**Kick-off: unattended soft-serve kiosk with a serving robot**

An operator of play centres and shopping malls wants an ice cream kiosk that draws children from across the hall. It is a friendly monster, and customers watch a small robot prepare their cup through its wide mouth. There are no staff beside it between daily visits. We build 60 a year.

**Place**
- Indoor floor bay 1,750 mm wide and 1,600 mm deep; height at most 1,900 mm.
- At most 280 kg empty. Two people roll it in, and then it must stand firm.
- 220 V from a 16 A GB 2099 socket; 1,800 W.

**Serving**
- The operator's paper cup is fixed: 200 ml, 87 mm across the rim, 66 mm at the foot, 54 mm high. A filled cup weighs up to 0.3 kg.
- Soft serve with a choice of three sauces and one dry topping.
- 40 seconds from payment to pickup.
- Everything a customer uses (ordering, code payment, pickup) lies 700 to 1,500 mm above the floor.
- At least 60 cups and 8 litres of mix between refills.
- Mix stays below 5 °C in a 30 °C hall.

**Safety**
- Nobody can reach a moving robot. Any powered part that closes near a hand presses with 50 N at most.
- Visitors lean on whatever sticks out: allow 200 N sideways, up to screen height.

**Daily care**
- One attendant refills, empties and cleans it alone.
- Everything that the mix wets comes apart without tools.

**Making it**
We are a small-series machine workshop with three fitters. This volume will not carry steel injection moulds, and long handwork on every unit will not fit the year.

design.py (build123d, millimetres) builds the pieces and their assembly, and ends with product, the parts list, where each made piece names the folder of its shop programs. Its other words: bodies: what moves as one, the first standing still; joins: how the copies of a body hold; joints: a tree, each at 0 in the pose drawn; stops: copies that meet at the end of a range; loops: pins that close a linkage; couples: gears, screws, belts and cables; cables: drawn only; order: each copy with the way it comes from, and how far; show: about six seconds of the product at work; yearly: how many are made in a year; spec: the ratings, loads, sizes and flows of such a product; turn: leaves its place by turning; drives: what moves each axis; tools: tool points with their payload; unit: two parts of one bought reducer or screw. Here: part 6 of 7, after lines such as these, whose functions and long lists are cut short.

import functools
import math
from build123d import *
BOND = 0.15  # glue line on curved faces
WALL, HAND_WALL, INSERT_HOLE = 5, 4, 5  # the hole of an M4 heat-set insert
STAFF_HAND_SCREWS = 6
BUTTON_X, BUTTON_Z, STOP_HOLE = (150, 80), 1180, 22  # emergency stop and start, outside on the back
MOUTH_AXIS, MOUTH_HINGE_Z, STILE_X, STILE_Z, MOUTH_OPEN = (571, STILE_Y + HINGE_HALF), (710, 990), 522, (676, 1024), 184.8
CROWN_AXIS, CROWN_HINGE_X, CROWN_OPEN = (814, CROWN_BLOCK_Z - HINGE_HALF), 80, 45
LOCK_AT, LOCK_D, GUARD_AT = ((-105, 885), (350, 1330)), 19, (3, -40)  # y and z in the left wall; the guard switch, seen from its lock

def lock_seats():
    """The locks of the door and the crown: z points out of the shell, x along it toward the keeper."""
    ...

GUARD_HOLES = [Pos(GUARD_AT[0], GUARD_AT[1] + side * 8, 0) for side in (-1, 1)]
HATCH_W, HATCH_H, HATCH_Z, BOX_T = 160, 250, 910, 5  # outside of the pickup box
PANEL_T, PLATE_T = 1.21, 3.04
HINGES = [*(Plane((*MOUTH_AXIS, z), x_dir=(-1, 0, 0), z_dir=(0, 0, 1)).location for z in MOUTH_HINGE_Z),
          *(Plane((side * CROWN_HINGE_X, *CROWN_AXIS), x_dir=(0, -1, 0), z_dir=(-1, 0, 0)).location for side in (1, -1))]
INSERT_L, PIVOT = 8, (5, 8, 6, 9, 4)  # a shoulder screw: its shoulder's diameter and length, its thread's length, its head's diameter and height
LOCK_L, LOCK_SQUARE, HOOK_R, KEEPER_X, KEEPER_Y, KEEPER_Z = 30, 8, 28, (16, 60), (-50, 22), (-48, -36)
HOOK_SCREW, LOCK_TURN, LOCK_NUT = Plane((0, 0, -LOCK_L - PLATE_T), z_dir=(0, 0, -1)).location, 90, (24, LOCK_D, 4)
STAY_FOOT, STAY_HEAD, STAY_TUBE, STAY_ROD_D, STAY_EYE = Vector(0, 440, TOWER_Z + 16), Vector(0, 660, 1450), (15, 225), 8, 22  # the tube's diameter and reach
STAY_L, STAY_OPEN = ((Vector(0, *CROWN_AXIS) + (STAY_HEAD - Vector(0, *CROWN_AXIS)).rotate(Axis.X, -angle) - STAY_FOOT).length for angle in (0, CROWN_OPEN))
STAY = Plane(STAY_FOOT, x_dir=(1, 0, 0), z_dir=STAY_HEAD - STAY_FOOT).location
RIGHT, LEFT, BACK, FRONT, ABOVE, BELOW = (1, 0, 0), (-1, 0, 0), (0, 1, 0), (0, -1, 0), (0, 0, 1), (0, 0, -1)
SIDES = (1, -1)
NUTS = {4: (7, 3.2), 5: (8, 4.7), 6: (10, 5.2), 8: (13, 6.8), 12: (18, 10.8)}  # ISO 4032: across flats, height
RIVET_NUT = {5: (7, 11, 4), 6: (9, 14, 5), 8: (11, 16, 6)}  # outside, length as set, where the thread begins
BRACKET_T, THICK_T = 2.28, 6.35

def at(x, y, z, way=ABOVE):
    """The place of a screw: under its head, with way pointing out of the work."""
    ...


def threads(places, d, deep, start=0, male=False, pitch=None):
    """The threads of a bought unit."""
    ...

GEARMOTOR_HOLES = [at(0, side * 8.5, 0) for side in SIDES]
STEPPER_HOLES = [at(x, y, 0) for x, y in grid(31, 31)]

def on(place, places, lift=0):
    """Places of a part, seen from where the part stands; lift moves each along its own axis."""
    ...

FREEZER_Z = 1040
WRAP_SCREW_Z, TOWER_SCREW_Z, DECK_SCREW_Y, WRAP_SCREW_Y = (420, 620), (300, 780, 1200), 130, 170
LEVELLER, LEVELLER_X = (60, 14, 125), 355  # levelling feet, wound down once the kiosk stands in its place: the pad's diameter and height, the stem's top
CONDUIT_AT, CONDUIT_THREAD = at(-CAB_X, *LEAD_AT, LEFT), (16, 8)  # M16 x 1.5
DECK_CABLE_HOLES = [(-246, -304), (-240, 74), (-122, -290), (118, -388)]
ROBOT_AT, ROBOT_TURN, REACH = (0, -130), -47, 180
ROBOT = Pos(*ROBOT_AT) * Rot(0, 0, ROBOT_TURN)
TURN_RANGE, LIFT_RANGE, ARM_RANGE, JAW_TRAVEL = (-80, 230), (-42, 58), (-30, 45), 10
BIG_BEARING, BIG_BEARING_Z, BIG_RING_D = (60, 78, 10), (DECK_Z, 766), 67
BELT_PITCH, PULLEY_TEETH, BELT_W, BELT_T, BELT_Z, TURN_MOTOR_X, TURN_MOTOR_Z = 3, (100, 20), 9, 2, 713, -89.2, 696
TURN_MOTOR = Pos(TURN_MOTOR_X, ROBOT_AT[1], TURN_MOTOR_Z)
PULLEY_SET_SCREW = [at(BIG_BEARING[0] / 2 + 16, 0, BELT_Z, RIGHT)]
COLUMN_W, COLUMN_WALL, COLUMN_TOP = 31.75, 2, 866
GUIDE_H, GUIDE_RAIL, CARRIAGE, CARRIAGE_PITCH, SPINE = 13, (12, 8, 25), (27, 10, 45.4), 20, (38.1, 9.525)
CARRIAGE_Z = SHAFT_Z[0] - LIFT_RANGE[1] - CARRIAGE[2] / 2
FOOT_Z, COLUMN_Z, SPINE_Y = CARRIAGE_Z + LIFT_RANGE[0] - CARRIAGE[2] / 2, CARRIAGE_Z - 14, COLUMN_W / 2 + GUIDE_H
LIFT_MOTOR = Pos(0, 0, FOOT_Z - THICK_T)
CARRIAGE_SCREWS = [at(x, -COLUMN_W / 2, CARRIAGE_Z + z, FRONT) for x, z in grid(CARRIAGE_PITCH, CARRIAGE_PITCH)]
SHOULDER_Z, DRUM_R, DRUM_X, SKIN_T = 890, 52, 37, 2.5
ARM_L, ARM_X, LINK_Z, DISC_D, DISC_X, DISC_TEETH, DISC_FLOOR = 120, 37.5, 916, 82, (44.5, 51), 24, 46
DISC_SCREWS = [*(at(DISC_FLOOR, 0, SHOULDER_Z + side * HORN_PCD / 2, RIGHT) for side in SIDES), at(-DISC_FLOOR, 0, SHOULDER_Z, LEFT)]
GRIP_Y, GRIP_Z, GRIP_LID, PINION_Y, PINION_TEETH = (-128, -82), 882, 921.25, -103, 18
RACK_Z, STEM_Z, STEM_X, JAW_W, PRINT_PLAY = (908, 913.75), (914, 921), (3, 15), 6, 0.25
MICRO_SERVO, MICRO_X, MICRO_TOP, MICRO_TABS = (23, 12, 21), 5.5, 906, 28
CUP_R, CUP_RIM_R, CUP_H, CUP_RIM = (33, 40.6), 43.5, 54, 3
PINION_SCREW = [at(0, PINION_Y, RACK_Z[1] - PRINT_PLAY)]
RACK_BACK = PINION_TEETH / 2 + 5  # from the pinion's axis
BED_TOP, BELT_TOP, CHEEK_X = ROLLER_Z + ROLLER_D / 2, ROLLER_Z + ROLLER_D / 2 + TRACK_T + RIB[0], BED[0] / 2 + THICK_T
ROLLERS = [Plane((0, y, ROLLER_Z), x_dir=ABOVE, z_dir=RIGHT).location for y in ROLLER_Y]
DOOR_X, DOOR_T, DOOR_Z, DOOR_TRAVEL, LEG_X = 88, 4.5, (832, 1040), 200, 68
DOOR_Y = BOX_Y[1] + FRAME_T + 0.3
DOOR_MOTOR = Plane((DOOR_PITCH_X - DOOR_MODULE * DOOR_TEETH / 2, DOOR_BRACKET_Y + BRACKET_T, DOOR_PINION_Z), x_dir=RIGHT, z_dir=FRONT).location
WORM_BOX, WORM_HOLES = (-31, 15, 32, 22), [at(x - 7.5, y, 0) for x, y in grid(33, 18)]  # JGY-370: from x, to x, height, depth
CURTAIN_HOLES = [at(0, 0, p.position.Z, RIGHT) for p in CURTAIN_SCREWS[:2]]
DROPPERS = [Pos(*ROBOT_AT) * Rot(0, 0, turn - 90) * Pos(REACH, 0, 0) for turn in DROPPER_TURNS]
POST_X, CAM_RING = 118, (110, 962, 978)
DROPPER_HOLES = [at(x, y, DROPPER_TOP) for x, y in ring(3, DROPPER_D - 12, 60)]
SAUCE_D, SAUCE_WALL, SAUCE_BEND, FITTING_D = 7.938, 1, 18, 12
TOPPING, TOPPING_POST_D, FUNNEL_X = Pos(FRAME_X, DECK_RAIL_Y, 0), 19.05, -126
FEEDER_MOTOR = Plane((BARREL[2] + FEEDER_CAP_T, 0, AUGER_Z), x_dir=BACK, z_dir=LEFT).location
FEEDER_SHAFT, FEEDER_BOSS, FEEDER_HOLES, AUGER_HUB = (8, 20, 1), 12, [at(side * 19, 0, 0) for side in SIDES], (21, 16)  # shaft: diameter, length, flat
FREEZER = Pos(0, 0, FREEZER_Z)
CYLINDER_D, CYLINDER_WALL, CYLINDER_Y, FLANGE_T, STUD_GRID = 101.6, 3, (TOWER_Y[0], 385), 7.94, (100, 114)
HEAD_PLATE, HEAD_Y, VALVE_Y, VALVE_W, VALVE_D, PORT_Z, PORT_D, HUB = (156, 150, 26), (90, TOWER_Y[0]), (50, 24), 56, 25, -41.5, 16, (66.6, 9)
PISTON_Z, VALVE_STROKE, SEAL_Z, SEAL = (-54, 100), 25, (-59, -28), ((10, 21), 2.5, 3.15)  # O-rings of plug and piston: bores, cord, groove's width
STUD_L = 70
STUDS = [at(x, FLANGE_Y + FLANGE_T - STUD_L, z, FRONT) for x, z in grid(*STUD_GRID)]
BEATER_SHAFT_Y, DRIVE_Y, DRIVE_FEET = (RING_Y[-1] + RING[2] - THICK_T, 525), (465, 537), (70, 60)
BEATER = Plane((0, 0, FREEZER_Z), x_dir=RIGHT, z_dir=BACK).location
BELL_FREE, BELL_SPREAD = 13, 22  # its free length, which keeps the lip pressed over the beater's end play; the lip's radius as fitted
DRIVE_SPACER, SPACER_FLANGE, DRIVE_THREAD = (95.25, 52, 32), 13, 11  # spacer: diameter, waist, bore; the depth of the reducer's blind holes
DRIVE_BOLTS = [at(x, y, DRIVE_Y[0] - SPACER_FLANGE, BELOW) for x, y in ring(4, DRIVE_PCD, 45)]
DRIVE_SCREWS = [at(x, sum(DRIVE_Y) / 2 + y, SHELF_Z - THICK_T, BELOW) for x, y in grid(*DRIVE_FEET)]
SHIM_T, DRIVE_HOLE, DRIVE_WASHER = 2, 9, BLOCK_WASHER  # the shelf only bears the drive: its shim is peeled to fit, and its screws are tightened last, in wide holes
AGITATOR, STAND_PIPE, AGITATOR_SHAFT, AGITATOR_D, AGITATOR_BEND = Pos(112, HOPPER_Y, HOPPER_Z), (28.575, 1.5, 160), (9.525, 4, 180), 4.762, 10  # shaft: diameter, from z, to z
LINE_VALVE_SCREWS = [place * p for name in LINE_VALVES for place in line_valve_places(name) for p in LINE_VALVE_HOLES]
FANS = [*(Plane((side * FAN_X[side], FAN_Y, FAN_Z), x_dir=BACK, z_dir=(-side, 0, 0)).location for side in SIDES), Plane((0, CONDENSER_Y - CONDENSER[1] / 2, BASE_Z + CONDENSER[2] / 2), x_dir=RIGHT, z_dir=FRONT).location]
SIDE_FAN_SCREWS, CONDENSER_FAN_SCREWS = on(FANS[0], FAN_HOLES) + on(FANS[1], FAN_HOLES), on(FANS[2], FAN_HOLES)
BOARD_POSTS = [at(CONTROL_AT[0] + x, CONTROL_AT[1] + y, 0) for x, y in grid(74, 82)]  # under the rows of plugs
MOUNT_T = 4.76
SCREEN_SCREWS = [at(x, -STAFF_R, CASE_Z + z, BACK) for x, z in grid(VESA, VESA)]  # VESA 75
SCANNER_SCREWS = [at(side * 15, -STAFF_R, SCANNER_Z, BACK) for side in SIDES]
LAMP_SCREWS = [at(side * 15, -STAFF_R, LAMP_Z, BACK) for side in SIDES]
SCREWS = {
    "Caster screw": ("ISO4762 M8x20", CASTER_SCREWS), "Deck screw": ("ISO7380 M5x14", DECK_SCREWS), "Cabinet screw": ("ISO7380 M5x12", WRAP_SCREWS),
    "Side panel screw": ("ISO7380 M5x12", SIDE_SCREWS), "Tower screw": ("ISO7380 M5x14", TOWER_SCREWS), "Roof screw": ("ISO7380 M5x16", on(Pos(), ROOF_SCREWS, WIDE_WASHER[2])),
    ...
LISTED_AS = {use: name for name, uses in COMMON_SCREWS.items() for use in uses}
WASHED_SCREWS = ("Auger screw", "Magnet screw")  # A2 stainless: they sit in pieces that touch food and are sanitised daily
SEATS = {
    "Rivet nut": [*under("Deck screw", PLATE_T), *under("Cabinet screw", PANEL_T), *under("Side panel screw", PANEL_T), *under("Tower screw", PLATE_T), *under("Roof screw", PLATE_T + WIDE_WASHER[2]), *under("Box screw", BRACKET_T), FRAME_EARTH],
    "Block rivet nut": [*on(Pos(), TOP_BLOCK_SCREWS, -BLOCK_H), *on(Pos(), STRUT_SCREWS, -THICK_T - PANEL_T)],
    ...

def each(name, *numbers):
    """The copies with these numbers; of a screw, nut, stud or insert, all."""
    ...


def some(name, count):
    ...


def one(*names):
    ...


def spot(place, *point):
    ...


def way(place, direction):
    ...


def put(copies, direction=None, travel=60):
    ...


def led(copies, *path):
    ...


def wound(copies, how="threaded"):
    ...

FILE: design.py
def driven(name, *numbers, then=()):
    """The steps that drive these screws, one for each way that they point; then is the rest of their way out."""
    (spec, places), steps = SCREWS[name], {}
    for k in numbers or range(1, len(places) + 1):
        steps.setdefault(tuple(way(places[k - 1], ABOVE)), []).extend(each(name, k))
    travel = float(spec.split("x")[-1]) + 2
    return [led(copies, [round(v * travel, 3) for v in direction], *then) if then else put(copies, direction, travel) for direction, copies in steps.items()]


def group(name, *steps):
    return {"group": name, "steps": list(steps)}


def seated(name, *numbers, side=ABOVE, travel=14):
    """The steps that fit these nuts, studs or inserts, one for each way that they point."""
    steps = {}
    for copy in each(name, *numbers):
        steps.setdefault(tuple(way(SEATS[name][int(copy.rsplit("-", 1)[1]) - 1], side)), []).append(copy)
    return [put(copies, direction, travel) for direction, copies in steps.items()]


def locked(k):
    """The steps that fit a lock, its pad and its guard switch."""
    out, inward = (way(lock_seats()[k - 1], side) for side in (ABOVE, BELOW))
    return [put([LOCK_PADS[k - 1]], inward, 20), put([f"Lock-{k}", f"Lock barrel-{k}"], out), *seated("Lock nut", k, travel=LOCK_L), put([f"Guard switch-{k}"], inward, 10), *driven("Bracket screw", 2 * k - 1, 2 * k)]


def kept(piece, k):
    """A keeper with its striker, pin and magnet."""
    lock, pair = lock_seats()[k - 1], (2 * k - 1, 2 * k)
    return group(f"keeper {k}", put(piece), put([f"Striker-{k}"], way(lock, ABOVE), 10), *seated("Wide washer", *pair), *driven("Striker screw", *pair), *seated("Pivot screw", k), put([f"Door magnet-{k + 1}"], way(lock, LEFT)))


def hooked(k, *then):
    """The steps that fit a lock's hook, round its pin. On the bench it goes on with the lock turned open"""
    moves = [(0, 0, 0.1 - PLATE_T), (6.5, 24, 0), (0, 11, 0), (-36.5, 0, 0), (2, -15, -LOCK_L)]
    turn = Location((0, 0, 0), lock_seats()[k - 1].orientation)
    return [led([f"Lock hook-{k}"], *(spot(turn, *move) for move in moves), *then), *driven("Hook screw", k, then=then)]


def bolted(k, aside, *then):
    """The steps that fit a bolt of the drive spacer and its washer, by way of the waist."""
    washer = len(DRIVE_SCREWS) + k
    place = SEATS["Drive washer"][washer - 1]
    outward = [round(v * aside, 3) for v in Vector(place.position.X, 0, place.position.Z - FREEZER_Z).normalized()]
    return [led(each("Drive washer", washer), [5 * v for v in way(place, ABOVE)], outward, *then), *driven("Spacer screw", k, then=[outward, *then])]


def joined(kind, first, others):
    return [[f"{first}-1" if "-" not in first else first, other, kind] for other in others]


def paired(kind, firsts, seconds):
    return [[a, b, kind] for a, b in zip(firsts, seconds)]


def hinge(name, on_body, place, point, axis, moves=None, **more):
    return {"name": name, "type": "hinge", "on": on_body, "moves": moves or name, "at": spot(place, *point), "axis": way(place, axis), **more}


def slide(name, on_body, place, point, axis, travel, moves=None, **more):
    return {**hinge(name, on_body, place, point, axis, moves, range=list(travel), **more), "type": "slide"}


def drive(joint, fixed, moving, rated, peak, speed, **more):
    return {"joint": joint, "by": [fixed, moving], "rated": rated, "peak": peak, "speed": speed, **more}


def cable(d, finish, *points):
    """A point is (x, y, z) on the frame, or (body, x, y, z) about the robot's axis."""
    return {"d": d, "finish": finish, "through": [["frame", list(p)] if len(p) == 3 else [p[0], spot(ROBOT, *p[1:])] for p in points]}


def bought(name, finish, material, grams, tapped=None, **more):
    return {"bought": name, "finish": finish, "material": material, "grams": grams, **({"threads": tapped} if tapped else {}), **more}


STAINLESS, STEEL, ALLOY, SHEET_ALLOY, ACETAL = "stainless steel 304", "mild steel S235", "aluminium 6061-T6", "aluminium 5052-H32", "acetal (POM)"
MADE = {
    "Front shell": ("ABS", "white paint"),
    "Rear shell": ("ABS", "white paint"),
    "Service panel": ("ABS", "white paint"),
    "Crown": ("ABS", "white paint"),
    "Lip": ("ABS", "white paint"),
    "Window": ("acrylic", "clear"),
    "Eye": ("ABS", "white paint"),
    "Eye rim": ("PA12", "#e8509a paint"),
    "Staff hand": ("PA6", "#f08aa8 paint"),
    "Side hand": ("PA6", "#f08aa8 paint"),
    "Front block right": ("PA12", "white plastic"),
    "Front block left": ("PA12", "white plastic"),
    "Rear block right": ("PA12", "white plastic"),
    "Rear block left": ("PA12", "white plastic"),
    "Top block right": ("PA12", "white plastic"),
    "Top block left": ("PA12", "white plastic"),
    "Rear top block right": ("PA12", "white plastic"),
    "Rear top block left": ("PA12", "white plastic"),
    "Seam tab right": ("PA12", "white plastic"),
    "Seam tab left": ("PA12", "white plastic"),
    "Front crown tab": ("PA12", "white plastic"),
    "Rear crown tab": ("PA12", "white plastic"),
    "Upper lip clip": ("PA12", "white plastic"),
    "Lower lip clip": ("PA12", "white plastic"),
    "Lip clip right": ("PA12", "white plastic"),
    "Lip clip left": ("PA12", "white plastic"),
    "Hinge block": ("PA12", "white plastic"),
    "Crown block": ("PA12", "white plastic"),
    "Crown keeper": ("PA12", "white plastic"),
    "Mouth lock pad": ("PA12", "white plastic"),
    "Crown lock pad": ("PA12", "white plastic"),
    "Striker": (STAINLESS, "stainless steel"),
    "Lock hook": (STAINLESS, "stainless steel"),
    "Stay lug": (STAINLESS, "stainless steel"),
    "Fan duct right": ("PA12", "dark grey paint"),
    "Fan duct left": ("PA12", "dark grey paint"),
    "Screen case front": ("ABS", "#e8509a paint"),
    "Screen case rear": ("ABS", "#e8509a paint"),
    "Base plate": (STEEL, "light grey paint"),
    "Side rail": (STEEL, "light grey paint"),
    "Cross rail": (STEEL, "light grey paint"),
    "Box rail": (STEEL, "light grey paint"),
    "Rear top rail": (STEEL, "light grey paint"),
    "Bottle rack": (STEEL, "light grey paint"),
    "Top rail": (STEEL, "light grey paint"),
    "Front upright": (STEEL, "light grey paint"),
    "Tower upright": (STEEL, "light grey paint"),
    "Right deck rail": (STEEL, "light grey paint"),
    "Left deck rail": (STEEL, "light grey paint"),
    "Pump plate": (STEEL, "light grey paint"),
    "Drive shelf": (STEEL, "light grey paint"),
    "Valve plate": (STEEL, "light grey paint"),
    "Drip cover": (STEEL, "light grey paint"),
    "Condenser hood": (STEEL, "light grey paint"),
    "Air duct": (STEEL, "light grey paint"),
    "Duct floor": (STEEL, "light grey paint"),
    "Cabinet": (STAINLESS, "stainless steel"),
    "Cabinet side right": (STAINLESS, "stainless steel"),
    "Cabinet side left": (STAINLESS, "stainless steel"),
    "Cabinet tab": (STAINLESS, "stainless steel"),
    "Deck": (STAINLESS, "stainless steel"),
    "Tower front": (STAINLESS, "stainless steel"),
    "Roof": (STAINLESS, "stainless steel"),
    "Roof kerb": (STAINLESS, "stainless steel"),
    "Kerb": (STAINLESS, "stainless steel"),
    "Tower side": (STAINLESS, "stainless steel"),
    "Pedestal": (ALLOY, "aluminium"),
    "Hollow shaft": (ALLOY, "aluminium"),
    "Motor hat": (STAINLESS, "stainless steel"),
    "Turntable": ("PA12", "white paint"),
    "Spine": (ALLOY, "aluminium"),
    "Lift foot": (ALLOY, "aluminium"),
    "Column": (ALLOY, "white paint"),
    "Column plug": ("PA12", "white plastic"),
    "Right torso": ("PA12", "#d83c96 paint"),
    "Left torso": ("PA12", "#d83c96 paint"),
    "Backpack": ("PA12", "white paint"),
    "Head": ("PA12", "white paint"),
    "Visor": ("acrylic", "#14122a plastic"),
    "Eye light": ("acrylic", "#3c50ff plastic"),
    "Face board": ("FR4", "green plastic"),
    "Stub axle": ("stainless steel 303", "stainless steel"),
    "Arm": (SHEET_ALLOY, "white paint"),
    "Level link": (SHEET_ALLOY, "white paint"),
    "Shoulder disc": ("PA12", "white paint"),
    "Wrist pin": ("stainless steel 303", "stainless steel"),
    "Gripper body": ("PA12", "white paint"),
    "Gripper lid": ("ABS", "white plastic"),
    "Jaw pinion": ("PA12", "white plastic"),
    "Right jaw": ("PA12", "grey plastic"),
    "Left jaw": ("PA12", "grey plastic"),
    "Right cheek": (ALLOY, "aluminium"),
    "Left cheek": (ALLOY, "aluminium"),
    "Track bed": (ALLOY, "aluminium"),
    "Track stand": (STAINLESS, "stainless steel"),
    "Drive roller": (ALLOY, "aluminium"),
    "Idle roller": (ALLOY, "aluminium"),
    "Idle axle": ("stainless steel 303", "stainless steel"),
    "Track motor plate": (STAINLESS, "stainless steel"),
    "Centre strip": ("ABS", "white plastic"),
    "Guide strip": (ACETAL, "white plastic"),
    "Track lip": (STAINLESS, "stainless steel"),
    "Door frame": ("acrylic", "clear"),
    "Box collar": ("acrylic", "clear"),
    "Hatch sleeve": ("acrylic", "clear"),
    "Bezel": ("acrylic", "clear"),
    "Door": ("acrylic", "clear"),
    "Box side": ("acrylic", "clear"),
    "Box floor": ("acrylic", "clear"),
    "Sign": ("acrylic", "#c8308c plastic"),
    "Door guide": ("acrylic", "clear"),
    "Door pinion": (ACETAL, "white plastic"),
    "Pinion hub": ("stainless steel 303", "stainless steel"),
    "Door bracket": (STAINLESS, "stainless steel"),
    "Box angle": (ALLOY, "aluminium"),
    "Dropper post": ("aluminium 6063-T6", "aluminium"),
    "Dropper plate": (STAINLESS, "stainless steel"),
    "Stack collar": (STAINLESS, "stainless steel"),
    "Stack tube": ("acrylic", "clear"),
    "Sauce tube": (STAINLESS, "stainless steel"),
    "Catch tray": (STAINLESS, "stainless steel"),
    "Tray end": (STAINLESS, "stainless steel"),
    "Drip dish": (ACETAL, "white plastic"),
    "Tray spigot": (STAINLESS, "stainless steel"),
    "Lower post": (STAINLESS, "stainless steel"),
    "Upper post": (STAINLESS, "stainless steel"),
    "Funnel holder": (STAINLESS, "stainless steel"),
    "Cradle": (STAINLESS, "stainless steel"),
    "Post sleeve": ("acrylic", "clear"),
    "Sleeve end": ("ABS", "white plastic"),
    "Funnel": (STAINLESS, "stainless steel"),
    "Chute": ("acrylic", "clear"),
    "Topping bin": ("PA12", "#ece6e4 plastic"),
    "Bin lid": ("acrylic", "clear"),
    "Feeder cap": (ACETAL, "white plastic"),
    "Auger": ("PA12", "white plastic"),
    "Cylinder": (STAINLESS, "stainless steel"),
    "Cylinder flange": (STAINLESS, "stainless steel"),
    "Cylinder end": (STAINLESS, "stainless steel"),
    "Drive spacer": (ACETAL, "white plastic"),
    "Evaporator": ("copper", "copper"),
    "Feed neck": (STAINLESS, "stainless steel"),
    "Feed socket": (STAINLESS, "stainless steel"),
    "Upper casing": (SHEET_ALLOY, "aluminium"),
    "Lower casing": (SHEET_ALLOY, "aluminium"),
    "Hopper casing": (SHEET_ALLOY, "aluminium"),
    "Foam well": ("ABS", "white plastic"),
    "Air tube": (STAINLESS, "stainless steel"),
    "Mix hopper": (STAINLESS, "stainless steel"),
    "Hopper end": (STAINLESS, "stainless steel"),
    "Hopper lid": ("PP", "white plastic"),
    "Agitator": (STAINLESS, "stainless steel"),
    "Agitator shaft": (STAINLESS, "stainless steel"),
    "Stand pipe": (STAINLESS, "stainless steel"),
    "Hopper cooler": ("copper", "copper"),
    "Beater ring": (STAINLESS, "stainless steel"),
    "Beater rod": (STAINLESS, "stainless steel"),
    "Beater disc": (STAINLESS, "stainless steel"),
    "Beater vane": (STAINLESS, "stainless steel"),
    "Beater shaft": (STAINLESS, "stainless steel"),
    "Scraper": (ACETAL, "white plastic"),
    "Freezer head": (ACETAL, "black plastic"),
    "Piston": (ACETAL, "white plastic"),
    "Nozzle": (ACETAL, "black plastic"),
    "Actuator bracket": (STAINLESS, "stainless steel"),
    "Electrical box": (SHEET_ALLOY, "aluminium"),
    "Electrical lid": (SHEET_ALLOY, "aluminium"),
    "Control board": ("FR4", "green plastic"),
    "Staff": (STEEL, "#e6dc28 paint"),
    "Screen mount": (STEEL, "#e6dc28 paint"),
    "Strut": (STEEL, "grey paint"),
    "Strut nose": (STEEL, "grey paint"),
    "Strut flange": (STEEL, "grey paint"),
    "Strut socket": (STEEL, "grey paint"),
    "Case post": ("ABS", "white plastic"),
    "Emblem": ("PA12", "#ffb428 plastic"),
    "Saddle": ("PA12", "white plastic"),
    "Staff collar": ("PA12", "#e8509a paint"),
    "Staff knob": ("PA12", "#e8509a paint"),
}
PIECES = {
    **{name: {"folder": name.lower().replace(" ", "_"), "material": material, "finish": finish} for name, (material, finish) in MADE.items()},
    **{LISTED_AS.get(name, name): {"bought": spec} for name, (spec, _) in SCREWS.items()},

    **{LISTED_AS.get(name, name): {"bought": SCREWS[name][0], "material": STAINLESS, "finish": "stainless steel"} for name in WASHED_SCREWS},
    "Thumb screw M4x10": bought("knurled thumb screw DIN 653 M4 x 10", "stainless steel", "stainless steel 303", 6.5, threads([Pos()], 4, 10, male=True)),
    "Feeder cap screw": bought("knurled thumb screw DIN 653 M4 x 12", "stainless steel", "stainless steel 303", 6.7, threads([Pos()], 4, 12, male=True)),
    "Hand insert": {"bought": "INSERT M4x4"},
    "Crown insert": {"bought": "INSERT M4x4"},
    "Service insert": {"bought": "INSERT M4x4"},
    "Long insert": {"bought": "INSERT M4x8"},
    "Fixed leaf": bought("loose-pin butt hinge 60 x 96 x 2.5", "stainless steel", "stainless steel 304", 66),
    "Moving leaf": bought("loose-pin butt hinge 60 x 96 x 2.5", "stainless steel", "stainless steel 304", 66),
    "Hinge pin": bought("knurled hinge pin 6 x 60", "stainless steel", "stainless steel 304", 14),
    "Lock": bought("quarter-turn key lock M19 x 1, 16 across flats, 30 long", "chrome", "zinc", 35, threads([Pos()], LOCK_D, LOCK_L - 2, male=True, pitch=1)),
    "Lock barrel": bought("quarter-turn key lock M19 x 1, 16 across flats, 30 long", "chrome", "zinc", 24, threads([HOOK_SCREW], 6, 11)),
    "Lock nut": bought("ring nut M19 x 1", "zinc steel", "steel", 5, threads([Pos(0, 0, LOCK_NUT[2])], LOCK_D, LOCK_NUT[2], pitch=1)),
    "Pivot screw": bought("shoulder screw ISO 7379 5 x 8, M4", "stainless steel", "stainless steel 303", 3.4, threads([Pos()], 4, PIVOT[2], male=True)),
    "Guard switch": bought("magnetic safety switch, two channels, 24 V", "red plastic", "PBT", 22, threads(GUARD_HOLES, 4, 8, WALL + BOND)),
    "Stay tube": bought("self-locking telescopic lid stay, 500 N", "zinc steel", "steel", 120),
    "Stay rod": bought("self-locking telescopic lid stay, 500 N", "zinc steel", "steel", 85),
    "Rivet nut": bought("blind rivet nut M5, flush head", "zinc steel", "steel", 1.5, threads([Pos()], 5, RIVET_NUT[5][1] - RIVET_NUT[5][2], RIVET_NUT[5][2])),
    "Block rivet nut": bought("blind rivet nut M6, flush head", "zinc steel", "steel", 3, threads([Pos()], 6, RIVET_NUT[6][1] - RIVET_NUT[6][2], RIVET_NUT[6][2])),
    "Case rivet nut": bought("blind rivet nut M5, flush head", "zinc steel", "steel", 1.5, threads([Pos()], 5, RIVET_NUT[5][1] - RIVET_NUT[5][2], RIVET_NUT[5][2])),
    "Tie rivet nut": bought("blind rivet nut M8, flush head", "zinc steel", "steel", 5, threads([Pos()], 8, RIVET_NUT[8][1] - RIVET_NUT[8][2], RIVET_NUT[8][2])),
    "Clinch nut": {"bought": "CLINCH M4"},
    "Deck stud": {"bought": "STUD M4x12"},
    "Earth stud": {"bought": "STUD M4x12"},
    "Hat nut": {"bought": "ISO10511 M4"},
    "Door bracket nut": {"bought": "ISO10511 M4"},
    "Earth stud nut": {"bought": "ISO10511 M4"},
    "Stand nut": {"bought": "ISO10511 M4"},
    "Angle nut": {"bought": "ISO10511 M4"},
    "Bezel nut": {"bought": "ISO10511 M4"},
    "Door stop nut": {"bought": "ISO10511 M4"},
    "Caster nut": {"bought": "ISO7040 M8"},
    "Drive washer": bought("thick washer DIN 7349 M6", "zinc steel", "steel", 4.6),
    "Drive shim": bought("laminated peel shim 2 mm, cut to size", "aluminium", "aluminium", 36),
    "Caster fork": bought("swivel castor 75 mm with total brake, 100 high, plate 60 x 60, 120 kg", "zinc steel", "steel", 600),
    "Caster wheel": bought("swivel castor 75 mm with total brake, 100 high, plate 60 x 60, 120 kg", "#d8d0b8 plastic", "polyurethane", 180),
    "Block washer": bought("thick washer DIN 7349 M6", "zinc steel", "steel", 4.6),
    "Wide washer": bought("mudguard washer M5 x 20 x 1.5", "stainless steel", "stainless steel 304", 3.5),
    "Levelling foot": bought("levelling foot M12 x 100 with a 60 mm rubber pad, 500 kg", "zinc steel", "steel", 170, threads([Pos(0, 0, LEVELLER[2])], 12, 100, male=True)),
    "Foot weld nut": bought("hexagon weld nut M12, plain", "light grey paint", "steel", 14, threads([Pos(0, 0, NUTS[12][1])], 12, NUTS[12][1])),
    "Foot lock nut": {"bought": "ISO4032 M12"},
    "Deck sealant": bought("food-grade silicone sealant, one-part resin", "clear", "silicone", 30),
    "Grommet": bought("cable grommet 12 x 8", "black rubber", "rubber EPDM", 1),
    "Conduit": bought("corrugated conduit 21 mm with an M16 x 1.5 end", "grey plastic", "PA6", 18, threads([Pos()], *CONDUIT_THREAD, male=True, pitch=1.5)),
    "Big outer ring": bought("stainless ball bearing S6812-2RS 60 x 78 x 10", "stainless steel", "stainless steel 420", 60),
    "Big inner ring": bought("stainless ball bearing S6812-2RS 60 x 78 x 10", "stainless steel", "stainless steel 420", 45),
    "Circlip": bought("circlip DIN 471 60 x 2", "blackened steel", "spring steel", 13, flexible=True),
    "Turn pulley": bought("timing pulley HTD 3M, 100 teeth, bore 60", "aluminium", "aluminium", 170, threads(PULLEY_SET_SCREW, 4, 16)),
    "Motor pulley": bought("timing pulley HTD 3M, 20 teeth, bore 5", "aluminium", "aluminium", 12, threads([at(9, 0, BELT_Z, RIGHT)], 3, 6.5)),
    "Turn belt": bought("timing belt HTD 375-3M-9", "black rubber", "rubber CR", 9),
    "Turn motor": bought("closed-loop stepper motor NEMA 17, 24 V 1.7 A, 0.5 N m", "black paint", "steel", 440, threads(STEPPER_HOLES, 3, 5)),
    "Turn motor shaft": bought("closed-loop stepper motor NEMA 17, 24 V 1.7 A, 0.5 N m", "steel", "steel", 7),
    "Turn switch": bought("Hall home switch 24 V NPN", "black plastic", "PBT", 4),
    "Lift switch": bought("Hall home switch 24 V NPN", "black plastic", "PBT", 4),
    "Turn magnet": {"bought": "MAGNET 6x2"},
    "Lift magnet": {"bought": "MAGNET 6x2"},
    "Guide rail": bought("linear guide MGN12H, rail 145", "steel", "steel", 92),
    "Carriage": bought("linear guide MGN12H, rail 145", "steel", "steel", 54, threads(CARRIAGE_SCREWS, 3, 4, COLUMN_W)),
    "Lift motor": bought("lead screw stepper motor NEMA 17 with encoder, 24 V 1.7 A, Tr8 x 4 x 150, with nut", "black paint", "steel", 430, threads(STEPPER_HOLES, 3, 5)),
    "Lead screw": bought("lead screw stepper motor NEMA 17 with encoder, 24 V 1.7 A, Tr8 x 4 x 150, with nut", "steel", "steel", 62),
    "Lead nut": bought("lead screw stepper motor NEMA 17 with encoder, 24 V 1.7 A, Tr8 x 4 x 150, with nut", "brass", "brass", 14),
    "Insert": {"bought": "INSERT M3x4"},
    "Torso nut": {"bought": "ISO4032 M4"},
    "Arm servo": bought("serial bus servo 24 V, 4.5 N m, 345:1, magnetic encoder", "black plastic", "PA6", 70),
    "Arm servo horn": bought("serial bus servo 24 V, 4.5 N m, 345:1, magnetic encoder", "aluminium", "aluminium", 6, threads(DISC_SCREWS[:2], 3, 4.3, DISC_FLOOR - ARM_X)),
    "Shoulder outer ring": {"bought": "BEARING 686"},
    "Shoulder inner ring": {"bought": "BEARING 686"},
    "Link pin": bought("shoulder screw ISO 7379 4 x 4, M3", "steel", "steel", 2, threads([Pos()], 3, 4, male=True)),
    "Jaw servo": bought("metal gear micro servo 5 V, 0.22 N m", "black plastic", "PA6", 12),
    "Jaw servo shaft": bought("metal gear micro servo 5 V, 0.22 N m", "brass", "brass", 1, threads(PINION_SCREW, 2, 5.5, 1.5)),
    "Cup": bought("paper cup 200 ml", "#f4ead8 paper", "card", 6, prop=True),
    "Roller outer ring": {"bought": "BEARING 686"},
    "Roller inner ring": {"bought": "BEARING 686"},
    "Drive outer ring": {"bought": "BEARING 688"},
    "Drive inner ring": {"bought": "BEARING 688"},
    "Track motor": bought("gear motor 25GA 24 V 0.5 A, 50:1", "steel", "steel", 95, threads(GEARMOTOR_HOLES, 3, 6)),
    "Track motor shaft": bought("gear motor 25GA 24 V 0.5 A, 50:1", "steel", "steel", 2.5),
    "Track belt": bought("ribbed conveyor belt, food grade, 34 x 517, endless", "black rubber", "TPU", 48),
    "Door motor": bought("worm gear motor JGY-370 24 V 0.6 A, 45 rpm", "steel", "zinc", 160, threads(WORM_HOLES, 3, 6)),
    "Door motor shaft": bought("worm gear motor JGY-370 24 V 0.6 A, 45 rpm", "steel", "steel", 7),
    "Door switch": bought("magnetic safety switch, two channels, flat, 24 V", "black plastic", "PBT", 4),
    "Door magnet": {"bought": "MAGNET 6x2"},
    "Door open switch": bought("inductive proximity switch, flat, 24 V NPN, 3 mm", "black plastic", "PBT", 4),
    "Hatch seal": bought("self-adhesive hollow D-seal 7 x 7.5, food grade", "clear", "silicone", 22),
    "Cup eye": bought("diffuse photoelectric sensor with background suppression, 24 V NPN", "black plastic", "PBT", 8),
    "Light curtain": bought("light curtain 24 V, 90 mm field, sender or receiver", "black plastic", "aluminium", 55, threads(CURTAIN_HOLES, 3, 6)),
    "Dropper": bought("ring cup dropper for 87 mm cups, gear motor 24 V 0.4 A, with cam switch and cup sensor", "black plastic", "ABS", 380, threads(DROPPER_HOLES, 4, 8.9, PLATE_T)),
    "Dropper cam": bought("ring cup dropper for 87 mm cups, gear motor 24 V 0.4 A, with cam switch and cup sensor", "white plastic", "acetal", 50),
    "Cup stack": bought("stack of 35 paper cups 200 ml", "#f4ead8 paper", "card", 210, prop=True),
    "Tube fitting": bought("bulkhead compression fitting 5/16 inch, M12 x 1, with an 8 mm hose barb", "stainless steel", "stainless steel 316", 16, threads([Pos()], FITTING_D, 10, male=True, pitch=1)),
    "Drain bowl": bought("weld-on drain bowl 68 mm with a 16 mm hose tail", "stainless steel", "stainless steel 304", 170),
    "Cord clamp": bought("cord grip, P-clip for a 9 mm cable", "black plastic", "PA6", 1),
    "Cable clip": bought("P-clip for a 5 mm cable", "black plastic", "PA6", 0.5),
    "Hose clip": bought("ear clamp for an 11 mm hose", "stainless steel", "stainless steel 304", 1),
    "Drain clip": bought("ear clamp for a 19 mm hose", "stainless steel", "stainless steel 304", 1.5),
    "Pump": bought("peristaltic pump 24 V 0.3 A", "white plastic", "PP", 110),
    "Sauce bottle": bought("sauce bottle 1.5 l", "white plastic", "PP", 90),
    "Waste tank": bought("wide-mouth canister 5 l with handle", "white plastic", "HDPE", 320),
    "Feeder motor": bought("flat spur gear motor for vending machines, 24 V 0.5 A, 200:1", "steel", "zinc", 340, threads(FEEDER_HOLES, 4, 7)),
    "Feeder motor shaft": bought("flat spur gear motor for vending machines, 24 V 0.5 A, 200:1", "steel", "steel", 10),
    "Head seal": {"bought": "ORING 105x4", "material": "silicone"},
    "Head switch": bought("reed switch, normally open", "black plastic", "PBT", 4),
    "Head magnet": bought("countersunk neodymium magnet 10 x 3, for M3", "chrome", "steel", 1.4),
    "Shaft seal": bought(f"bell seal for a 22 mm beater shaft, free length {BELL_FREE} mm, food grade", "black rubber", "rubber FKM", 6),
    "Drive key": bought("parallel key DIN 6885 A 6 x 6 x 40", "stainless steel", "stainless steel 316", 11),
    "Neck seal": {"bought": "ORING 21x2.5", "material": "rubber EPDM"},
    "Piston pin": bought("ball detent pull pin 5 x 25", "stainless steel", "stainless steel 303", 10),
    "Nozzle pin": bought("ball detent pull pin 5 x 55", "stainless steel", "stainless steel 303", 15),
    "Insulation": bought("two-part polyurethane foaming resin", "#e8dca0 foam", "foam", 65),
    "Leak tail": bought("hose barb 8 mm, M8", "stainless steel", "stainless steel 304", 9, threads([at(0, 0, 0, BELOW)], 8, 10, male=True)),
    "Barrel probe": bought("NTC surface temperature sensor 10k", "black plastic", "PBT", 2),
    "Dowel pin": {"bought": "ISO2338 6x12", "material": STAINLESS, "finish": "stainless steel"},
    "Scraper spring": {"bought": "ORING 6x3.5", "material": "silicone"},
    "Pipe bush": bought("ribbed flanged bush 10 x 26 x 13", "white plastic", "acetal", 8),
    "Hopper jacket": bought("two-part polyurethane foaming resin", "#e8dca0 foam", "foam", 260),
    "Probe seal": {"bought": "ORING 8x2", "material": "rubber EPDM"},
    "Agitator motor": bought("gear motor 25GA 24 V 0.5 A, 200:1", "steel", "steel", 95, threads(GEARMOTOR_HOLES, 3, 6)),
    "Agitator motor shaft": bought("gear motor 25GA 24 V 0.5 A, 200:1", "steel", "steel", 2.5),
    "Level probe": bought("level and temperature probe M8", "stainless steel", "stainless steel 316", 25, threads([Pos()], 8, 14, male=True)),
    "Probe nut": {"bought": "ISO4032 M8"},
    "Beater drive": bought("worm gear motor NMRV040, 7.5:1, 550 W 220 V three-phase, keyed hollow output 18", "grey paint", "aluminium", 11500,
                           threads(DRIVE_SCREWS, 6, 14, THICK_T + SHIM_T) + threads(on(BEATER, DRIVE_BOLTS), 6, DRIVE_THREAD, SPACER_FLANGE)),
    "Drive output": bought("worm gear motor NMRV040, 7.5:1, 550 W 220 V three-phase, keyed hollow output 18", "steel", "steel", 700),
    "Hand nut": bought("star knob M8", "stainless steel", "stainless steel 304", 90, threads([at(0, 0, 0, BELOW)], 8, 21)),
    "Plug seal": {"bought": "ORING 10x2.5", "material": "rubber EPDM"},
    "Piston seal": {"bought": "ORING 21x2.5", "material": "rubber EPDM"},
    "Valve actuator": bought("linear actuator 24 V 1.5 A, 300 N, stroke 25, with end switches", "aluminium", "aluminium", 520),
    "Valve rod": bought("linear actuator 24 V 1.5 A, 300 N, stroke 25, with end switches", "stainless steel", "stainless steel 304", 70),
    "Compressor": bought("hermetic compressor R404A, 220 V 750 W, with start relay, capacitor and overload protector", "black paint", "steel", 18000),
    "Condenser": bought("finned condenser 400 x 300 with fan shroud, receiver and filter drier", "aluminium", "aluminium", 4200, threads(CONDENSER_FAN_SCREWS, 4, 8, 4)),
    "Solenoid valve": bought("refrigerant solenoid valve 1/4 inch, normally shut, 24 V 8 W, on a bracket", "brass", "brass", 210),
    "Expansion valve": bought("thermostatic expansion valve R404A, 0.9 kW, on a bracket", "brass", "brass", 200),
    "Pressure regulator": bought("evaporator pressure regulator, set to 4.5 bar, on a bracket", "brass", "brass", 260),
    "Pressure switch": bought("high-pressure cut-out switch 28 bar, 24 V 2 A, on a bracket", "brass", "brass", 110),
    "Fan": bought("axial fan 200 mm with external-rotor motor, 220 V 30 W, and wire guard", "black paint", "aluminium", 1150),
    "Fan rotor": bought("axial fan 200 mm with external-rotor motor, 220 V 30 W, and wire guard", "black paint", "steel", 450),
    "Power supply": bought("power supply 220 V to 24 V 14.6 A", "aluminium", "aluminium", 760),
    "Inverter": bought("frequency inverter, motor driver 220 V 750 W", "dark grey plastic", "PC", 950),
    "Breaker": bought("breaker 16 A with 30 mA residual-current trip", "white plastic", "PC", 220),
    "Contactor": bought("contactor 18 A with a holding contact, coil 220 V", "grey plastic", "PC", 350),
    "Compressor contactor": bought("modular contactor 25 A, coil 24 V", "grey plastic", "PC", 210),
    "Safety relay": bought("safety relay for magnetic switches, 24 V, three contacts of 6 A", "yellow plastic", "PC", 170),
    "Buffer module": bought("capacitor buffer module 24 V, 2 A for 10 s", "aluminium", "aluminium", 280),
    "Stepper driver": bought("closed-loop stepper driver 24 V 2.5 A with safe torque off", "black paint", "aluminium", 200),
    "DIN rail": bought("top-hat rail TS 35 x 7.5, 200 long", "zinc steel", "steel", 68),
    "End stop": bought("snap-on end stop for a TS 35 rail", "grey plastic", "PA6", 8),
    "Lid gasket": bought("self-adhesive EPDM foam strip 10 x 3.2", "black foam", "foam", 3),
    "Standoff": {"bought": "STANDOFF M3x10"},
    "Board post": bought("nylon push-in board support, 8 high", "white plastic", "PA6", 0.3),
    "Earth nut": {"bought": "ISO4032 M5"},
    "Stop button": bought("emergency stop button 22 mm, 2 NC, 220 V 6 A", "red plastic", "PA6", 70, threads([Pos()], STOP_HOLE, 14, male=True, pitch=1.5)),
    "Start button": bought("key-operated push button 22 mm, 1 NO, 220 V 6 A", "black plastic", "PA6", 60, threads([Pos()], STOP_HOLE, 14, male=True, pitch=1.5)),
    "Button nut": bought("ring nut M22 x 1.5", "black plastic", "PA6", 2, threads([Pos(0, 0, 6)], STOP_HOLE, 6, pitch=1.5)),
    "Mains gland": {"bought": "GLAND M16"},
    "Slot grommet": bought("edge protection strip", "black rubber", "rubber EPDM", 12),
    "Mains plug": bought("mains plug GB 2099, 220 V 16 A, earthed", "black plastic", "PVC", 60),
    "Gland nut": bought("gland lock nut M16 x 1.5", "black plastic", "PA6", 1.3, threads([Pos()], 16, 5, BRACKET_T, pitch=1.5)),
    "Tie nut": {"bought": "ISO7040 M8"},
    "Touchscreen": bought("touchscreen computer 10 inch, 24 V 0.6 A, VESA 75, with speaker and modem", "#1c1830 plastic", "PC", 1100, threads(SCREEN_SCREWS, 4, 6.2, MOUNT_T)),
    "Scanner": bought("code scanner module, USB 5 V", "light grey plastic", "ABS", 40, threads(SCANNER_SCREWS, 4, 6.2, MOUNT_T)),
    "Lamp": bought("round LED lamp 115 mm, red, 24 V 3 W", "#e81818 plastic", "PC", 130, threads(LAMP_SCREWS, 4, 6.2, MOUNT_T)),
}

PIECES["Cylinder flange"]["threads"] = threads(STUDS, 8, FLANGE_T, STUD_L - FLANGE_T)

HERE = Pos()
ROBOT_RIGHT, ROBOT_LEFT, ROBOT_FRONT, ROBOT_BACK = (way(ROBOT, w) for w in (RIGHT, LEFT, FRONT, BACK))
CUP_DOWN = BELT_TOP - (STEM_Z[1] - CUP_H)  # the lift at which the cup stands on the belt
AT_TRACK, AT_NOZZLE, AT_FUNNEL, AT_SAUCE = (turn - ROBOT_TURN for turn in (0, 180, 105, 50))
DELIVERY, CARRY = 180, -32  # the filled cup is carried low, so that its swirl passes under nozzle, chute and tubes
STAFF_HAND, SIDE_HAND = range(1, STAFF_HAND_SCREWS + 1), range(STAFF_HAND_SCREWS + 1, STAFF_HAND_SCREWS + 4)
DECK_RAILS = one("Right deck rail", "Left deck rail")
LIP_CLIPS, LOCKS = one("Upper lip clip", "Lower lip clip", "Lip clip right", "Lip clip left"), ("mouth lock", "crown lock")
JAMB, CROWN_TAB, STILE, CROWN_BLOCK = (range(k, k + 4) for k in (1, 5, 9, 13))  # the hinges' screws and inserts in each
STAY_SEAT, BIN_SEATS = 17, (18, 19, 20)  # the other long inserts
LOCK_PADS, STRIKERS = one("Mouth lock pad", "Crown lock pad"), [[f"Striker-{k}", *(c for name in ("Striker screw", "Wide washer") for c in each(name, 2 * k - 1, 2 * k))] for k in (1, 2)]
SWITCHGEAR = one("Breaker", "Contactor", "Compressor contactor", "Buffer module", "Safety relay") + some("End stop", 2)
FRONT_SCREWS, SIDE_PANEL_SCREWS = (1, 2, 7, 8), (3, 4, 5, 6, 9, 10, 11, 12)  # of the cabinet
RIVETED = [*(rail for rail in DECK_RAILS for _ in SIDES), *(tube for post, rail in zip(some("Front upright", 2), DECK_RAILS) for tube in (post, post, rail) for _ in SIDES), *(post for post in each("Tower upright", 1, 3, 2, 4) for _ in TOWER_SCREW_Z),
           *each("Tower upright", 1, 1, 2, 2), *one("Top rail", "Top rail", "Rear top rail", "Rear top rail"), *each("Box rail", 2, 1, 2, 1), "Tower upright-3"]  # the tube of each rivet nut

BODIES = {
    "frame": [],
    "turret": [*one("Hollow shaft", "Turn pulley", "Circlip", "Turntable", "Turn magnet", "Spine", "Lift foot", "Guide rail", "Lift motor", "Lift switch"), *some("Big inner ring", 2),
               *(c for name in ("Pulley screw", "Spine screw", "Foot screw", "Rail screw", "Lift motor screw", "Lift switch screw") for c in each(name))],
    "turn motor": one("Turn motor shaft", "Motor pulley", "Motor pulley screw"),
    "lead screw": one("Lead screw"),
    "torso": [*one("Column", "Column plug", "Carriage", "Lead nut", "Lift magnet", "Cable clip", "Cable clip screw", "Right torso", "Left torso", "Backpack", "Head", "Visor", "Face board", "Arm servo", "Shoulder outer ring", "Link pin"), *some("Eye light", 2), *some("Insert", 3), *some("Torso nut", 3),
              *(c for name in ("Carriage screw", "Nut screw", "Torso screw", "Backpack screw", "Face screw") for c in each(name))],
    "arms": [*one("Arm servo horn", "Stub axle", "Shoulder inner ring", "Wrist pin"), *some("Arm", 2), *some("Shoulder disc", 2), *each("Disc screw"), *each("Wrist screw")],
    "link": one("Level link"),
    "gripper": [*one("Gripper body", "Gripper lid", "Jaw servo"), "Insert-4", "Link pin-2", *each("Jaw servo screw"), *each("Gripper lid screw")],
    "jaw pinion": one("Jaw pinion", "Jaw servo shaft", "Pinion screw"),
    "right jaw": one("Right jaw"), "left jaw": one("Left jaw"), "cup": one("Cup"),
    "drive roller": one("Drive roller", "Track motor shaft", "Roller screw", "Roller inner ring", "Drive inner ring"),
    "idle roller": [*one("Idle roller"), *each("Roller outer ring", 2, 3)],
    "door": one("Door", "Door stop screw", "Door stop nut", "Door magnet"), "door pinion": one("Door pinion", "Door motor shaft", "Pinion hub", "Hub set screw") + each("Hub screw"),
    "front dropper": ["Dropper cam-1"], "rear dropper": ["Dropper cam-2"],
    "feeder": [*one("Auger", "Feeder motor shaft", "Auger screw"), "Insert-5"],
    "valve": one("Piston", "Valve rod", "Piston pin", "Plug seal", "Piston seal"),
    "beater": [*one("Beater shaft", "Beater disc", "Shaft seal", "Drive key", "Drive output"), *some("Beater ring", 4), *some("Beater rod", 2), *some("Beater vane", 2), *some("Scraper", 3), *some("Dowel pin", 6), *each("Scraper spring")],
    "agitator": one("Agitator", "Agitator shaft", "Agitator motor shaft", "Agitator shaft screw", "Stirrer screw"),
    "right fan": ["Fan rotor-1"], "left fan": ["Fan rotor-2"], "condenser fan": ["Fan rotor-3"],
    "mouth": [*one("Lip", "Window", "Hatch sleeve", "Hatch seal", "Box collar", "Bezel", "Pivot screw"), *STRIKERS[0], "Door magnet-2", *LIP_CLIPS, *each("Bezel screw"), *each("Bezel nut"), *each("Moving leaf", 1, 2),
              *each("Hinge screw", *STILE), *each("Long insert", *STILE)],
    "crown": [*one("Crown", "Crown block", "Crown keeper"), *some("Eye", 2), *some("Eye rim", 2), *each("Eye screw"), *some("Crown screw", 2), *some("Crown insert", 2), *each("Pivot screw", 2, 3), "Door magnet-3",
              *STRIKERS[1], *each("Moving leaf", 3, 4), *each("Hinge screw", *CROWN_BLOCK), *each("Long insert", *CROWN_BLOCK, STAY_SEAT)],
    **{name: [f"Lock barrel-{k}", f"Lock hook-{k}", f"Hook screw-{k}"] for k, name in enumerate(LOCKS, 1)},
    "stay tube": one("Stay tube"), "stay rod": one("Stay rod"),
}

JOINTS = [
    hinge("turn", "frame", ROBOT, (0, 0, sum(BIG_BEARING_Z) / 2), ABOVE, "turret", range=list(TURN_RANGE)),
    hinge("turn motor", "frame", TURN_MOTOR, (0, 0, 0), ABOVE),
    slide("lift", "turret", ROBOT, (0, SPINE_Y - GUIDE_RAIL[1] / 2, CARRIAGE_Z), ABOVE, LIFT_RANGE, "torso", after={"turn": AT_SAUCE}),
    hinge("lead screw", "turret", ROBOT * LIFT_MOTOR, (0, 0, 0), BELOW),
    hinge("arms", "torso", ROBOT, (0, 0, SHOULDER_Z), LEFT, range=list(ARM_RANGE)),
    hinge("wrist", "arms", ROBOT, (0, -ARM_L, SHOULDER_Z), LEFT, "gripper"),
    hinge("link", "torso", ROBOT, (-ARM_X - PLATE_T / 2, 0, LINK_Z), LEFT),
    slide("jaws", "gripper", ROBOT, (0, PINION_Y - RACK_BACK, RACK_Z[0]), RIGHT, (0, JAW_TRAVEL), "right jaw"),
    hinge("jaw pinion", "gripper", ROBOT, (0, PINION_Y, MICRO_TOP), ABOVE),
    slide("left jaw", "gripper", ROBOT, (0, PINION_Y + RACK_BACK, RACK_Z[0]), LEFT, (0, JAW_TRAVEL)),
    # the cup hangs in the jaws by its rim; set down, it leaves on the belts, not along the gripper
    slide("cup", "gripper", ROBOT, (0, -REACH, STEM_Z[1]), FRONT, (0, DELIVERY), loose=True, after={"turn": AT_TRACK, "lift": CUP_DOWN, "jaws": JAW_TRAVEL, "door": DOOR_TRAVEL}),
    hinge("track", "frame", ROLLERS[0], (0, 0, 0), ABOVE, "drive roller"),
    hinge("idle roller", "frame", ROLLERS[1], (0, 0, 0), ABOVE),
    slide("door", "frame", HERE, (0, DOOR_Y + DOOR_T / 2, HATCH_Z), ABOVE, (0, DOOR_TRAVEL)),
    hinge("door pinion", "frame", DOOR_MOTOR, (0, 0, 0), ABOVE),
    *(hinge(name, "frame", place, (0, 0, sum(CAM_RING[1:]) / 2), ABOVE) for name, place in zip(("front dropper", "rear dropper"), DROPPERS)),
    slide("valve", "frame", FREEZER, (0, VALVE_Y[0], 0), ABOVE, (0, VALVE_STROKE)),
    hinge("feeder", "frame", TOPPING * FEEDER_MOTOR, (0, 0, 0), BELOW),
    hinge("beater", "frame", BEATER, (0, 0, sum(DRIVE_Y) / 2), ABOVE),
    hinge("agitator", "frame", AGITATOR, (0, 0, 0), ABOVE),
    *(hinge(name, "frame", place, (0, 0, 30), ABOVE) for name, place in zip(("right fan", "left fan", "condenser fan"), FANS)),
    *(hinge(name, "frame", place, (0, 0, -LOCK_L / 2), ABOVE, range=[0, LOCK_TURN], holds_by=[f"Lock-{k}", f"Lock barrel-{k}"]) for k, (name, place) in enumerate(zip(LOCKS, lock_seats()), 1)),
    hinge("mouth", "frame", HINGES[0], (0, 0, 0), ABOVE, range=[0, MOUTH_OPEN], after={"mouth lock": LOCK_TURN}, holds_by="hand"),
    hinge("crown", "frame", HINGES[2], (0, 0, 0), ABOVE, range=[0, CROWN_OPEN], after={"crown lock": LOCK_TURN}, holds_by=one("Stay tube", "Stay rod")),
    hinge("stay tube", "frame", STAY, (0, 0, 0), RIGHT),
    slide("stay rod", "stay tube", STAY, (0, 0, STAY_TUBE[1]), ABOVE, (0, STAY_OPEN - STAY_L), after={"crown lock": LOCK_TURN}, holds_by=one("Stay tube", "Stay rod")),
]

JOINS = [
    # frame: MIG fillet welds
    *joined("weld", "Base plate", [*some("Side rail", 2), *each("Cross rail", 1, 2)]),
    *(j for k in (1, 2) for j in joined("weld", f"Side rail-{k}", [*each("Cross rail", 1, 2), f"Front upright-{k}", f"Tower upright-{k}", f"Tower upright-{k + 2}"])),
    *joined("weld", "Cross rail-3", some("Front upright", 2)), *joined("weld", "Top rail", some("Tower upright", 2)), *joined("weld", "Cross rail-5", one("Bottle rack")), *joined("weld", "Pump plate", ["Tower upright-3"]),
    *(j for k, rail in ((1, "Right deck rail"), (2, "Left deck rail")) for j in joined("weld", rail, [f"Front upright-{k}", f"Tower upright-{k}", "Cross rail-4"])),
    *(j for rail in ("Box rail-1", "Box rail-2", "Cross rail-5", "Rear top rail") for j in joined("weld", rail, each("Tower upright", 3, 4))), *joined("weld", "Box rail-2", one("Drive shelf", "Valve plate", "Drip cover")),
    *paired("weld", one("Staff", "Strut", "Strut flange"), one("Screen mount", "Strut nose", "Strut socket")), *joined("weld", "Base plate", each("Foot weld nut")),
    *joined("weld", "Cross rail-5", one("Condenser hood", "Air duct")), *joined("weld", "Base plate", one("Condenser hood", "Duct floor")), *joined("weld", "Air duct", one("Duct floor")),
    # stainless: TIG welds, tight wherever mix stands and dressed flush under the head; the copper is soft-soldered on. The kerbs are stitched, not welded all along
    *joined("weld", "Deck", some("Kerb", 2)), *paired("weld", some("Dropper plate", 2), some("Stack collar", 2)), *joined("weld", "Roof", one("Mix hopper", "Stay lug") + some("Hopper end", 2)), *joined("weld", "Funnel holder", one("Funnel")),
    *joined("weld", "Roof", [*some("Roof kerb", 4), "Drain bowl-3"]), *paired("weld", some("Roof kerb", 4), each("Roof kerb", 2, 3, 4, 1)), *joined("weld", "Tower front", one("Actuator bracket")),
    *joined("weld", "Mix hopper", one("Stand pipe", "Feed socket") + some("Hopper end", 2)), *joined("solder", "Mix hopper", one("Hopper cooler")), *joined("weld", "Catch tray", one("Tray spigot") + some("Tray end", 2)),
    *joined("weld", "Deck", some("Drain bowl", 2)), *joined("weld", "Cabinet", some("Cabinet tab", 2)),
    *joined("weld", "Cylinder", one("Cylinder flange", "Cylinder end", "Feed neck", "Tower front")), *joined("weld", "Cylinder flange", one("Tower front")), *joined("solder", "Cylinder", one("Evaporator")),
    *(j for k in (1, 2) for j in joined("weld", f"Beater rod-{k}", some("Beater ring", 4))), *joined("weld", "Beater disc", ["Beater ring-4", "Beater shaft-1"]),
    *joined("weld", "Beater ring", some("Beater vane", 2)), *paired("weld", each("Beater ring", 1, 2, 2, 3, 3, 4), some("Dowel pin", 6)),
    # shell: methacrylate adhesive; the box: solvent cement
    *joined("glue", "Front shell", one("Seam tab right", "Seam tab left", "Front block right", "Front block left", "Top block right", "Top block left", "Front crown tab", "Fan duct right", "Fan duct left", "Hinge block")),
    *joined("glue", "Rear shell", one("Rear block right", "Rear block left", "Rear top block right", "Rear top block left", "Rear crown tab")), *paired("glue", some("Eye", 2), some("Eye rim", 2)),
    *joined("glue", "Lip", one("Window") + LIP_CLIPS), *joined("glue", "Hatch sleeve", one("Window", "Box collar", "Hatch seal")), *paired("glue", one("Front shell", "Rear shell"), LOCK_PADS), *joined("glue", "Crown", one("Crown block", "Crown keeper")),
    *joined("glue", "Staff", one("Staff collar", "Staff knob")), *joined("glue", "Screen case front", some("Case post", 3)), *joined("glue", "Lamp", one("Emblem")),
    *joined("glue", "Door frame", [*some("Box side", 2), *some("Box floor", 2), *some("Door guide", 2)]), *(j for k in (1, 2) for j in joined("glue", f"Box side-{k}", some("Box floor", 2))),
    *joined("glue", "Box floor-2", one("Sign", "Cup eye")), *joined("glue", "Track bed", one("Centre strip")), *paired("glue", some("Stack collar", 2), some("Stack tube", 2)), *joined("glue", "Funnel holder", one("Chute")),
    *(j for first in ("Lower post", "Post sleeve") for j in joined("glue", first, some("Sleeve end", 2))),
    # the casings and wells are sealed on before the foam is poured, which sticks by itself
    *joined("glue", "Cylinder flange", one("Upper casing", "Lower casing")), *joined("glue", "Roof", one("Hopper casing")), *joined("glue", "Mix hopper", some("Foam well", 2)),
    *joined("glue", "Insulation", one("Evaporator", "Upper casing", "Lower casing")), *joined("glue", "Hopper jacket", one("Mix hopper", "Hopper casing")),
    *joined("glue", "Deck sealant", one("Deck", "Tower front")), *joined("glue", "Electrical lid", some("Lid gasket", 2)),
    # the visor and the turntable sit on removable adhesive; the magnets are set in epoxy
    *joined("glue", "Visor", [*one("Head"), *some("Eye light", 2)]), *joined("glue", "Hollow shaft", one("Turntable")), *joined("glue", "Turn pulley", one("Turn magnet")), *joined("glue", "Carriage", one("Lift magnet")),
    *joined("glue", "Door", one("Door magnet")), *paired("glue", one("Lip clip left", "Crown keeper"), each("Door magnet", 2, 3)), *joined("glue", "Cylinder", one("Barrel probe")),
    # fits
    *joined("press", "Pedestal", [*some("Big outer ring", 2), "Dowel pin-7"]), *joined("glue", "Hollow shaft", some("Big inner ring", 2)), *joined("snap", "Hollow shaft", one("Circlip")),
    *paired("crimp", RIVETED, each("Rivet nut")), *paired("crimp", one("Top rail", "Top rail", "Rear top rail", "Rear top rail", "Left deck rail", "Left deck rail", "Left deck rail", "Left deck rail"), each("Block rivet nut")), *joined("crimp", "Staff", each("Case rivet nut") + each("Tie rivet nut")),
    *joined("press", "Deck", [*each("Deck stud"), "Earth stud-1"]), *paired("press", one("Tower front", "Electrical lid"), each("Earth stud", 2, 3)), *joined("press", "Electrical box", each("Clinch nut") + one("Slot grommet")),
    # the knurled inserts are melted in, not pressed cold
    *joined("press", "Staff hand", each("Hand insert", *STAFF_HAND)), *joined("press", "Side hand", each("Hand insert", *SIDE_HAND)), *joined("press", "Rear shell", each("Service insert")), *joined("press", "Topping bin", each("Long insert", *BIN_SEATS)),
    *joined("press", "Hinge block", each("Long insert", *JAMB)), *joined("press", "Lip clip right", each("Long insert", *STILE)),
    *joined("press", "Rear crown tab", each("Crown insert", 3, 4) + each("Long insert", *CROWN_TAB)), *joined("press", "Crown block", each("Crown insert", 1, 2) + each("Long insert", *CROWN_BLOCK, STAY_SEAT)),
    *joined("press", "Column plug", each("Insert", 1, 2)), *joined("press", "Left torso", ["Insert-3", "Shoulder outer ring-1"]), *joined("press", "Gripper body", ["Insert-4"]), *joined("press", "Auger", ["Insert-5"]), *joined("press", "Stub axle", one("Shoulder inner ring")),
    *joined("press", "Left cheek", one("Drive outer ring")), *joined("press", "Drive roller", one("Roller inner ring", "Drive inner ring")),
    *joined("press", "Idle roller", each("Roller outer ring", 2, 3)), *joined("press", "Idle axle", each("Roller inner ring", 2, 3)), *paired("press", some("Fixed leaf", 4), some("Hinge pin", 4)),
    *joined("press", "Beater shaft", one("Shaft seal", "Drive key")), *joined("press", "Pipe bush", one("Stand pipe")), *joined("press", "Strut nose", each("Dowel pin", 8, 9)),
    *joined("snap", "DIN rail", SWITCHGEAR), *joined("snap", "Piston", one("Piston pin")), *joined("snap", "Freezer head", one("Nozzle pin")),
    *joined("press", "Deck", some("Grommet", len(DECK_CABLE_HOLES))), *joined("press", "Tower front", each("Grommet", 5, 6)), *joined("press", "Electrical box", some("Standoff", 4) + some("Board post", len(BOARD_POSTS))),
    *paired("crimp", some("Tube fitting", 3), some("Sauce tube", 3)),
    # lifted out for cleaning or filling
    *paired("rests", one("Catch tray", "Drip dish", "Hopper lid", "Bin lid", "Air tube", "Waste tank"), one("Deck", "Deck", "Mix hopper", "Topping bin", "Feed neck", "Bottle rack")),
    *paired("rests", some("Sauce bottle", 3), 3 * one("Bottle rack")), *paired("rests", some("Cup stack", 2), some("Dropper", 2)),
]

ORDER = [
    put("Base plate"), put(some("Side rail", 2), ABOVE), put(each("Cross rail", 1, 2), ABOVE), put([*some("Front upright", 2), *some("Tower upright", 4)], ABOVE),
    put(["Cross rail-3"], FRONT, 100), put(DECK_RAILS, ABOVE, 700), put(["Cross rail-4"], ABOVE, 700), put(one("Top rail", "Rear top rail"), ABOVE),
    put([*some("Box rail", 2), "Cross rail-5"], BACK, 100), put(one("Bottle rack", "Pump plate", "Drip cover"), BACK, 200), put(one("Drive shelf", "Valve plate", "Condenser hood"), FRONT, 160),
    group("duct", put("Air duct"), put("Duct floor", BELOW)), put("@duct", BACK, 200), put(each("Foot weld nut"), BELOW),

    *seated("Rivet nut"), *seated("Block rivet nut", travel=16), *driven("Frame earth screw"),
    *(put([f"Caster fork-{k}", f"Caster wheel-{k}"], BELOW) for k in range(1, 5)), *driven("Caster screw"), led(each("Caster nut"), (0, 0, 60), (0, -1000, 0)),
    put(each("Foot lock nut"), BELOW), put(some("Levelling foot", 4), BELOW),
    group("condenser", put("Condenser"), put(["Fan-3", "Fan rotor-3"], FRONT), *driven("Condenser fan screw")), led("@condenser", (0, -10, 0), (0, 0, 60), (700, 0, 0)), *driven("Condenser screw"),
    led("Compressor", (0, 0, 60), (0, -250, 0), (-600, 0, 0)), *driven("Compressor screw", then=[(0, 0, 200), (0, -1000, 0)]),
    put(some("Solenoid valve", 2) + one("Expansion valve", "Pressure regulator", "Pressure switch"), FRONT), *driven("Bracket screw", *range(5, 5 + len(LINE_VALVE_SCREWS))),
    put(some("Pump", 3), BACK, 70), *driven("Pump screw"), *seated("Hose clip", *range(5, 11)), put("Cord clamp", BACK), *driven("Cord clamp screw"),
    put("Drive shim", ABOVE, 400), led(one("Beater drive", "Drive output"), (0, 0, 10), (0, -150, 0), (0, 0, 400)),
    group("electrics", put("Electrical box"), *seated("Clinch nut", travel=5), put("Slot grommet", BELOW, 10), put(some("Standoff", 4) + some("Board post", len(BOARD_POSTS)), BACK, 140),
          put(one("Power supply", "Inverter", "DIN rail") + some("Stepper driver", 2), BACK, 140), *driven("Module screw"), *(put([device], BACK, 140) for device in SWITCHGEAR),
          put("Control board", BACK, 140), *driven("Board screw"), *driven("Earth screw"), put("Earth nut", BACK, 140), put("Mains gland", BELOW), led("Gland nut", (0, 0, 10), (0, 140, 0))),
    put("@electrics", BACK), *driven("Box screw"), group("box lid", put("Electrical lid"), *seated("Earth stud", 3, side=BELOW), *seated("Earth stud nut", 3), put(some("Lid gasket", 2), FRONT)),
    put("@box lid", BACK), *driven("Box lid screw"),
    group("cylinder", put("Cylinder"), put("Cylinder flange", FRONT), put("Evaporator", BACK, 260), put("Feed neck", ABOVE), put("Cylinder end", BACK), put("Tower front", FRONT), put("Actuator bracket", FRONT),
          put("Head switch", BACK, 10), *driven("Head switch screw"), put("Barrel probe", BELOW), put("Lower casing", BELOW, 100), put("Upper casing", ABOVE, 200), wound("Insulation", "poured"), wound("Neck seal", "opened"),
          put("Drive spacer", BACK), *(step for k in range(1, 5) for step in bolted(k, 60)), put("Leak tail", BELOW), *seated("Hose clip", 4, travel=20),
          put(each("Grommet", 5, 6), FRONT), *seated("Earth stud", 2, side=BELOW), *seated("Earth stud nut", 2)),
    put("@cylinder", FRONT, 900), *driven("Tower screw"), *(step for k in range(5, 9) for step in bolted(k, 20, (0, 0, -70 if k < 7 else 50), (-450, 0, 0))), put(some("Drive washer", 4), BELOW, 10), *driven("Drive screw"),
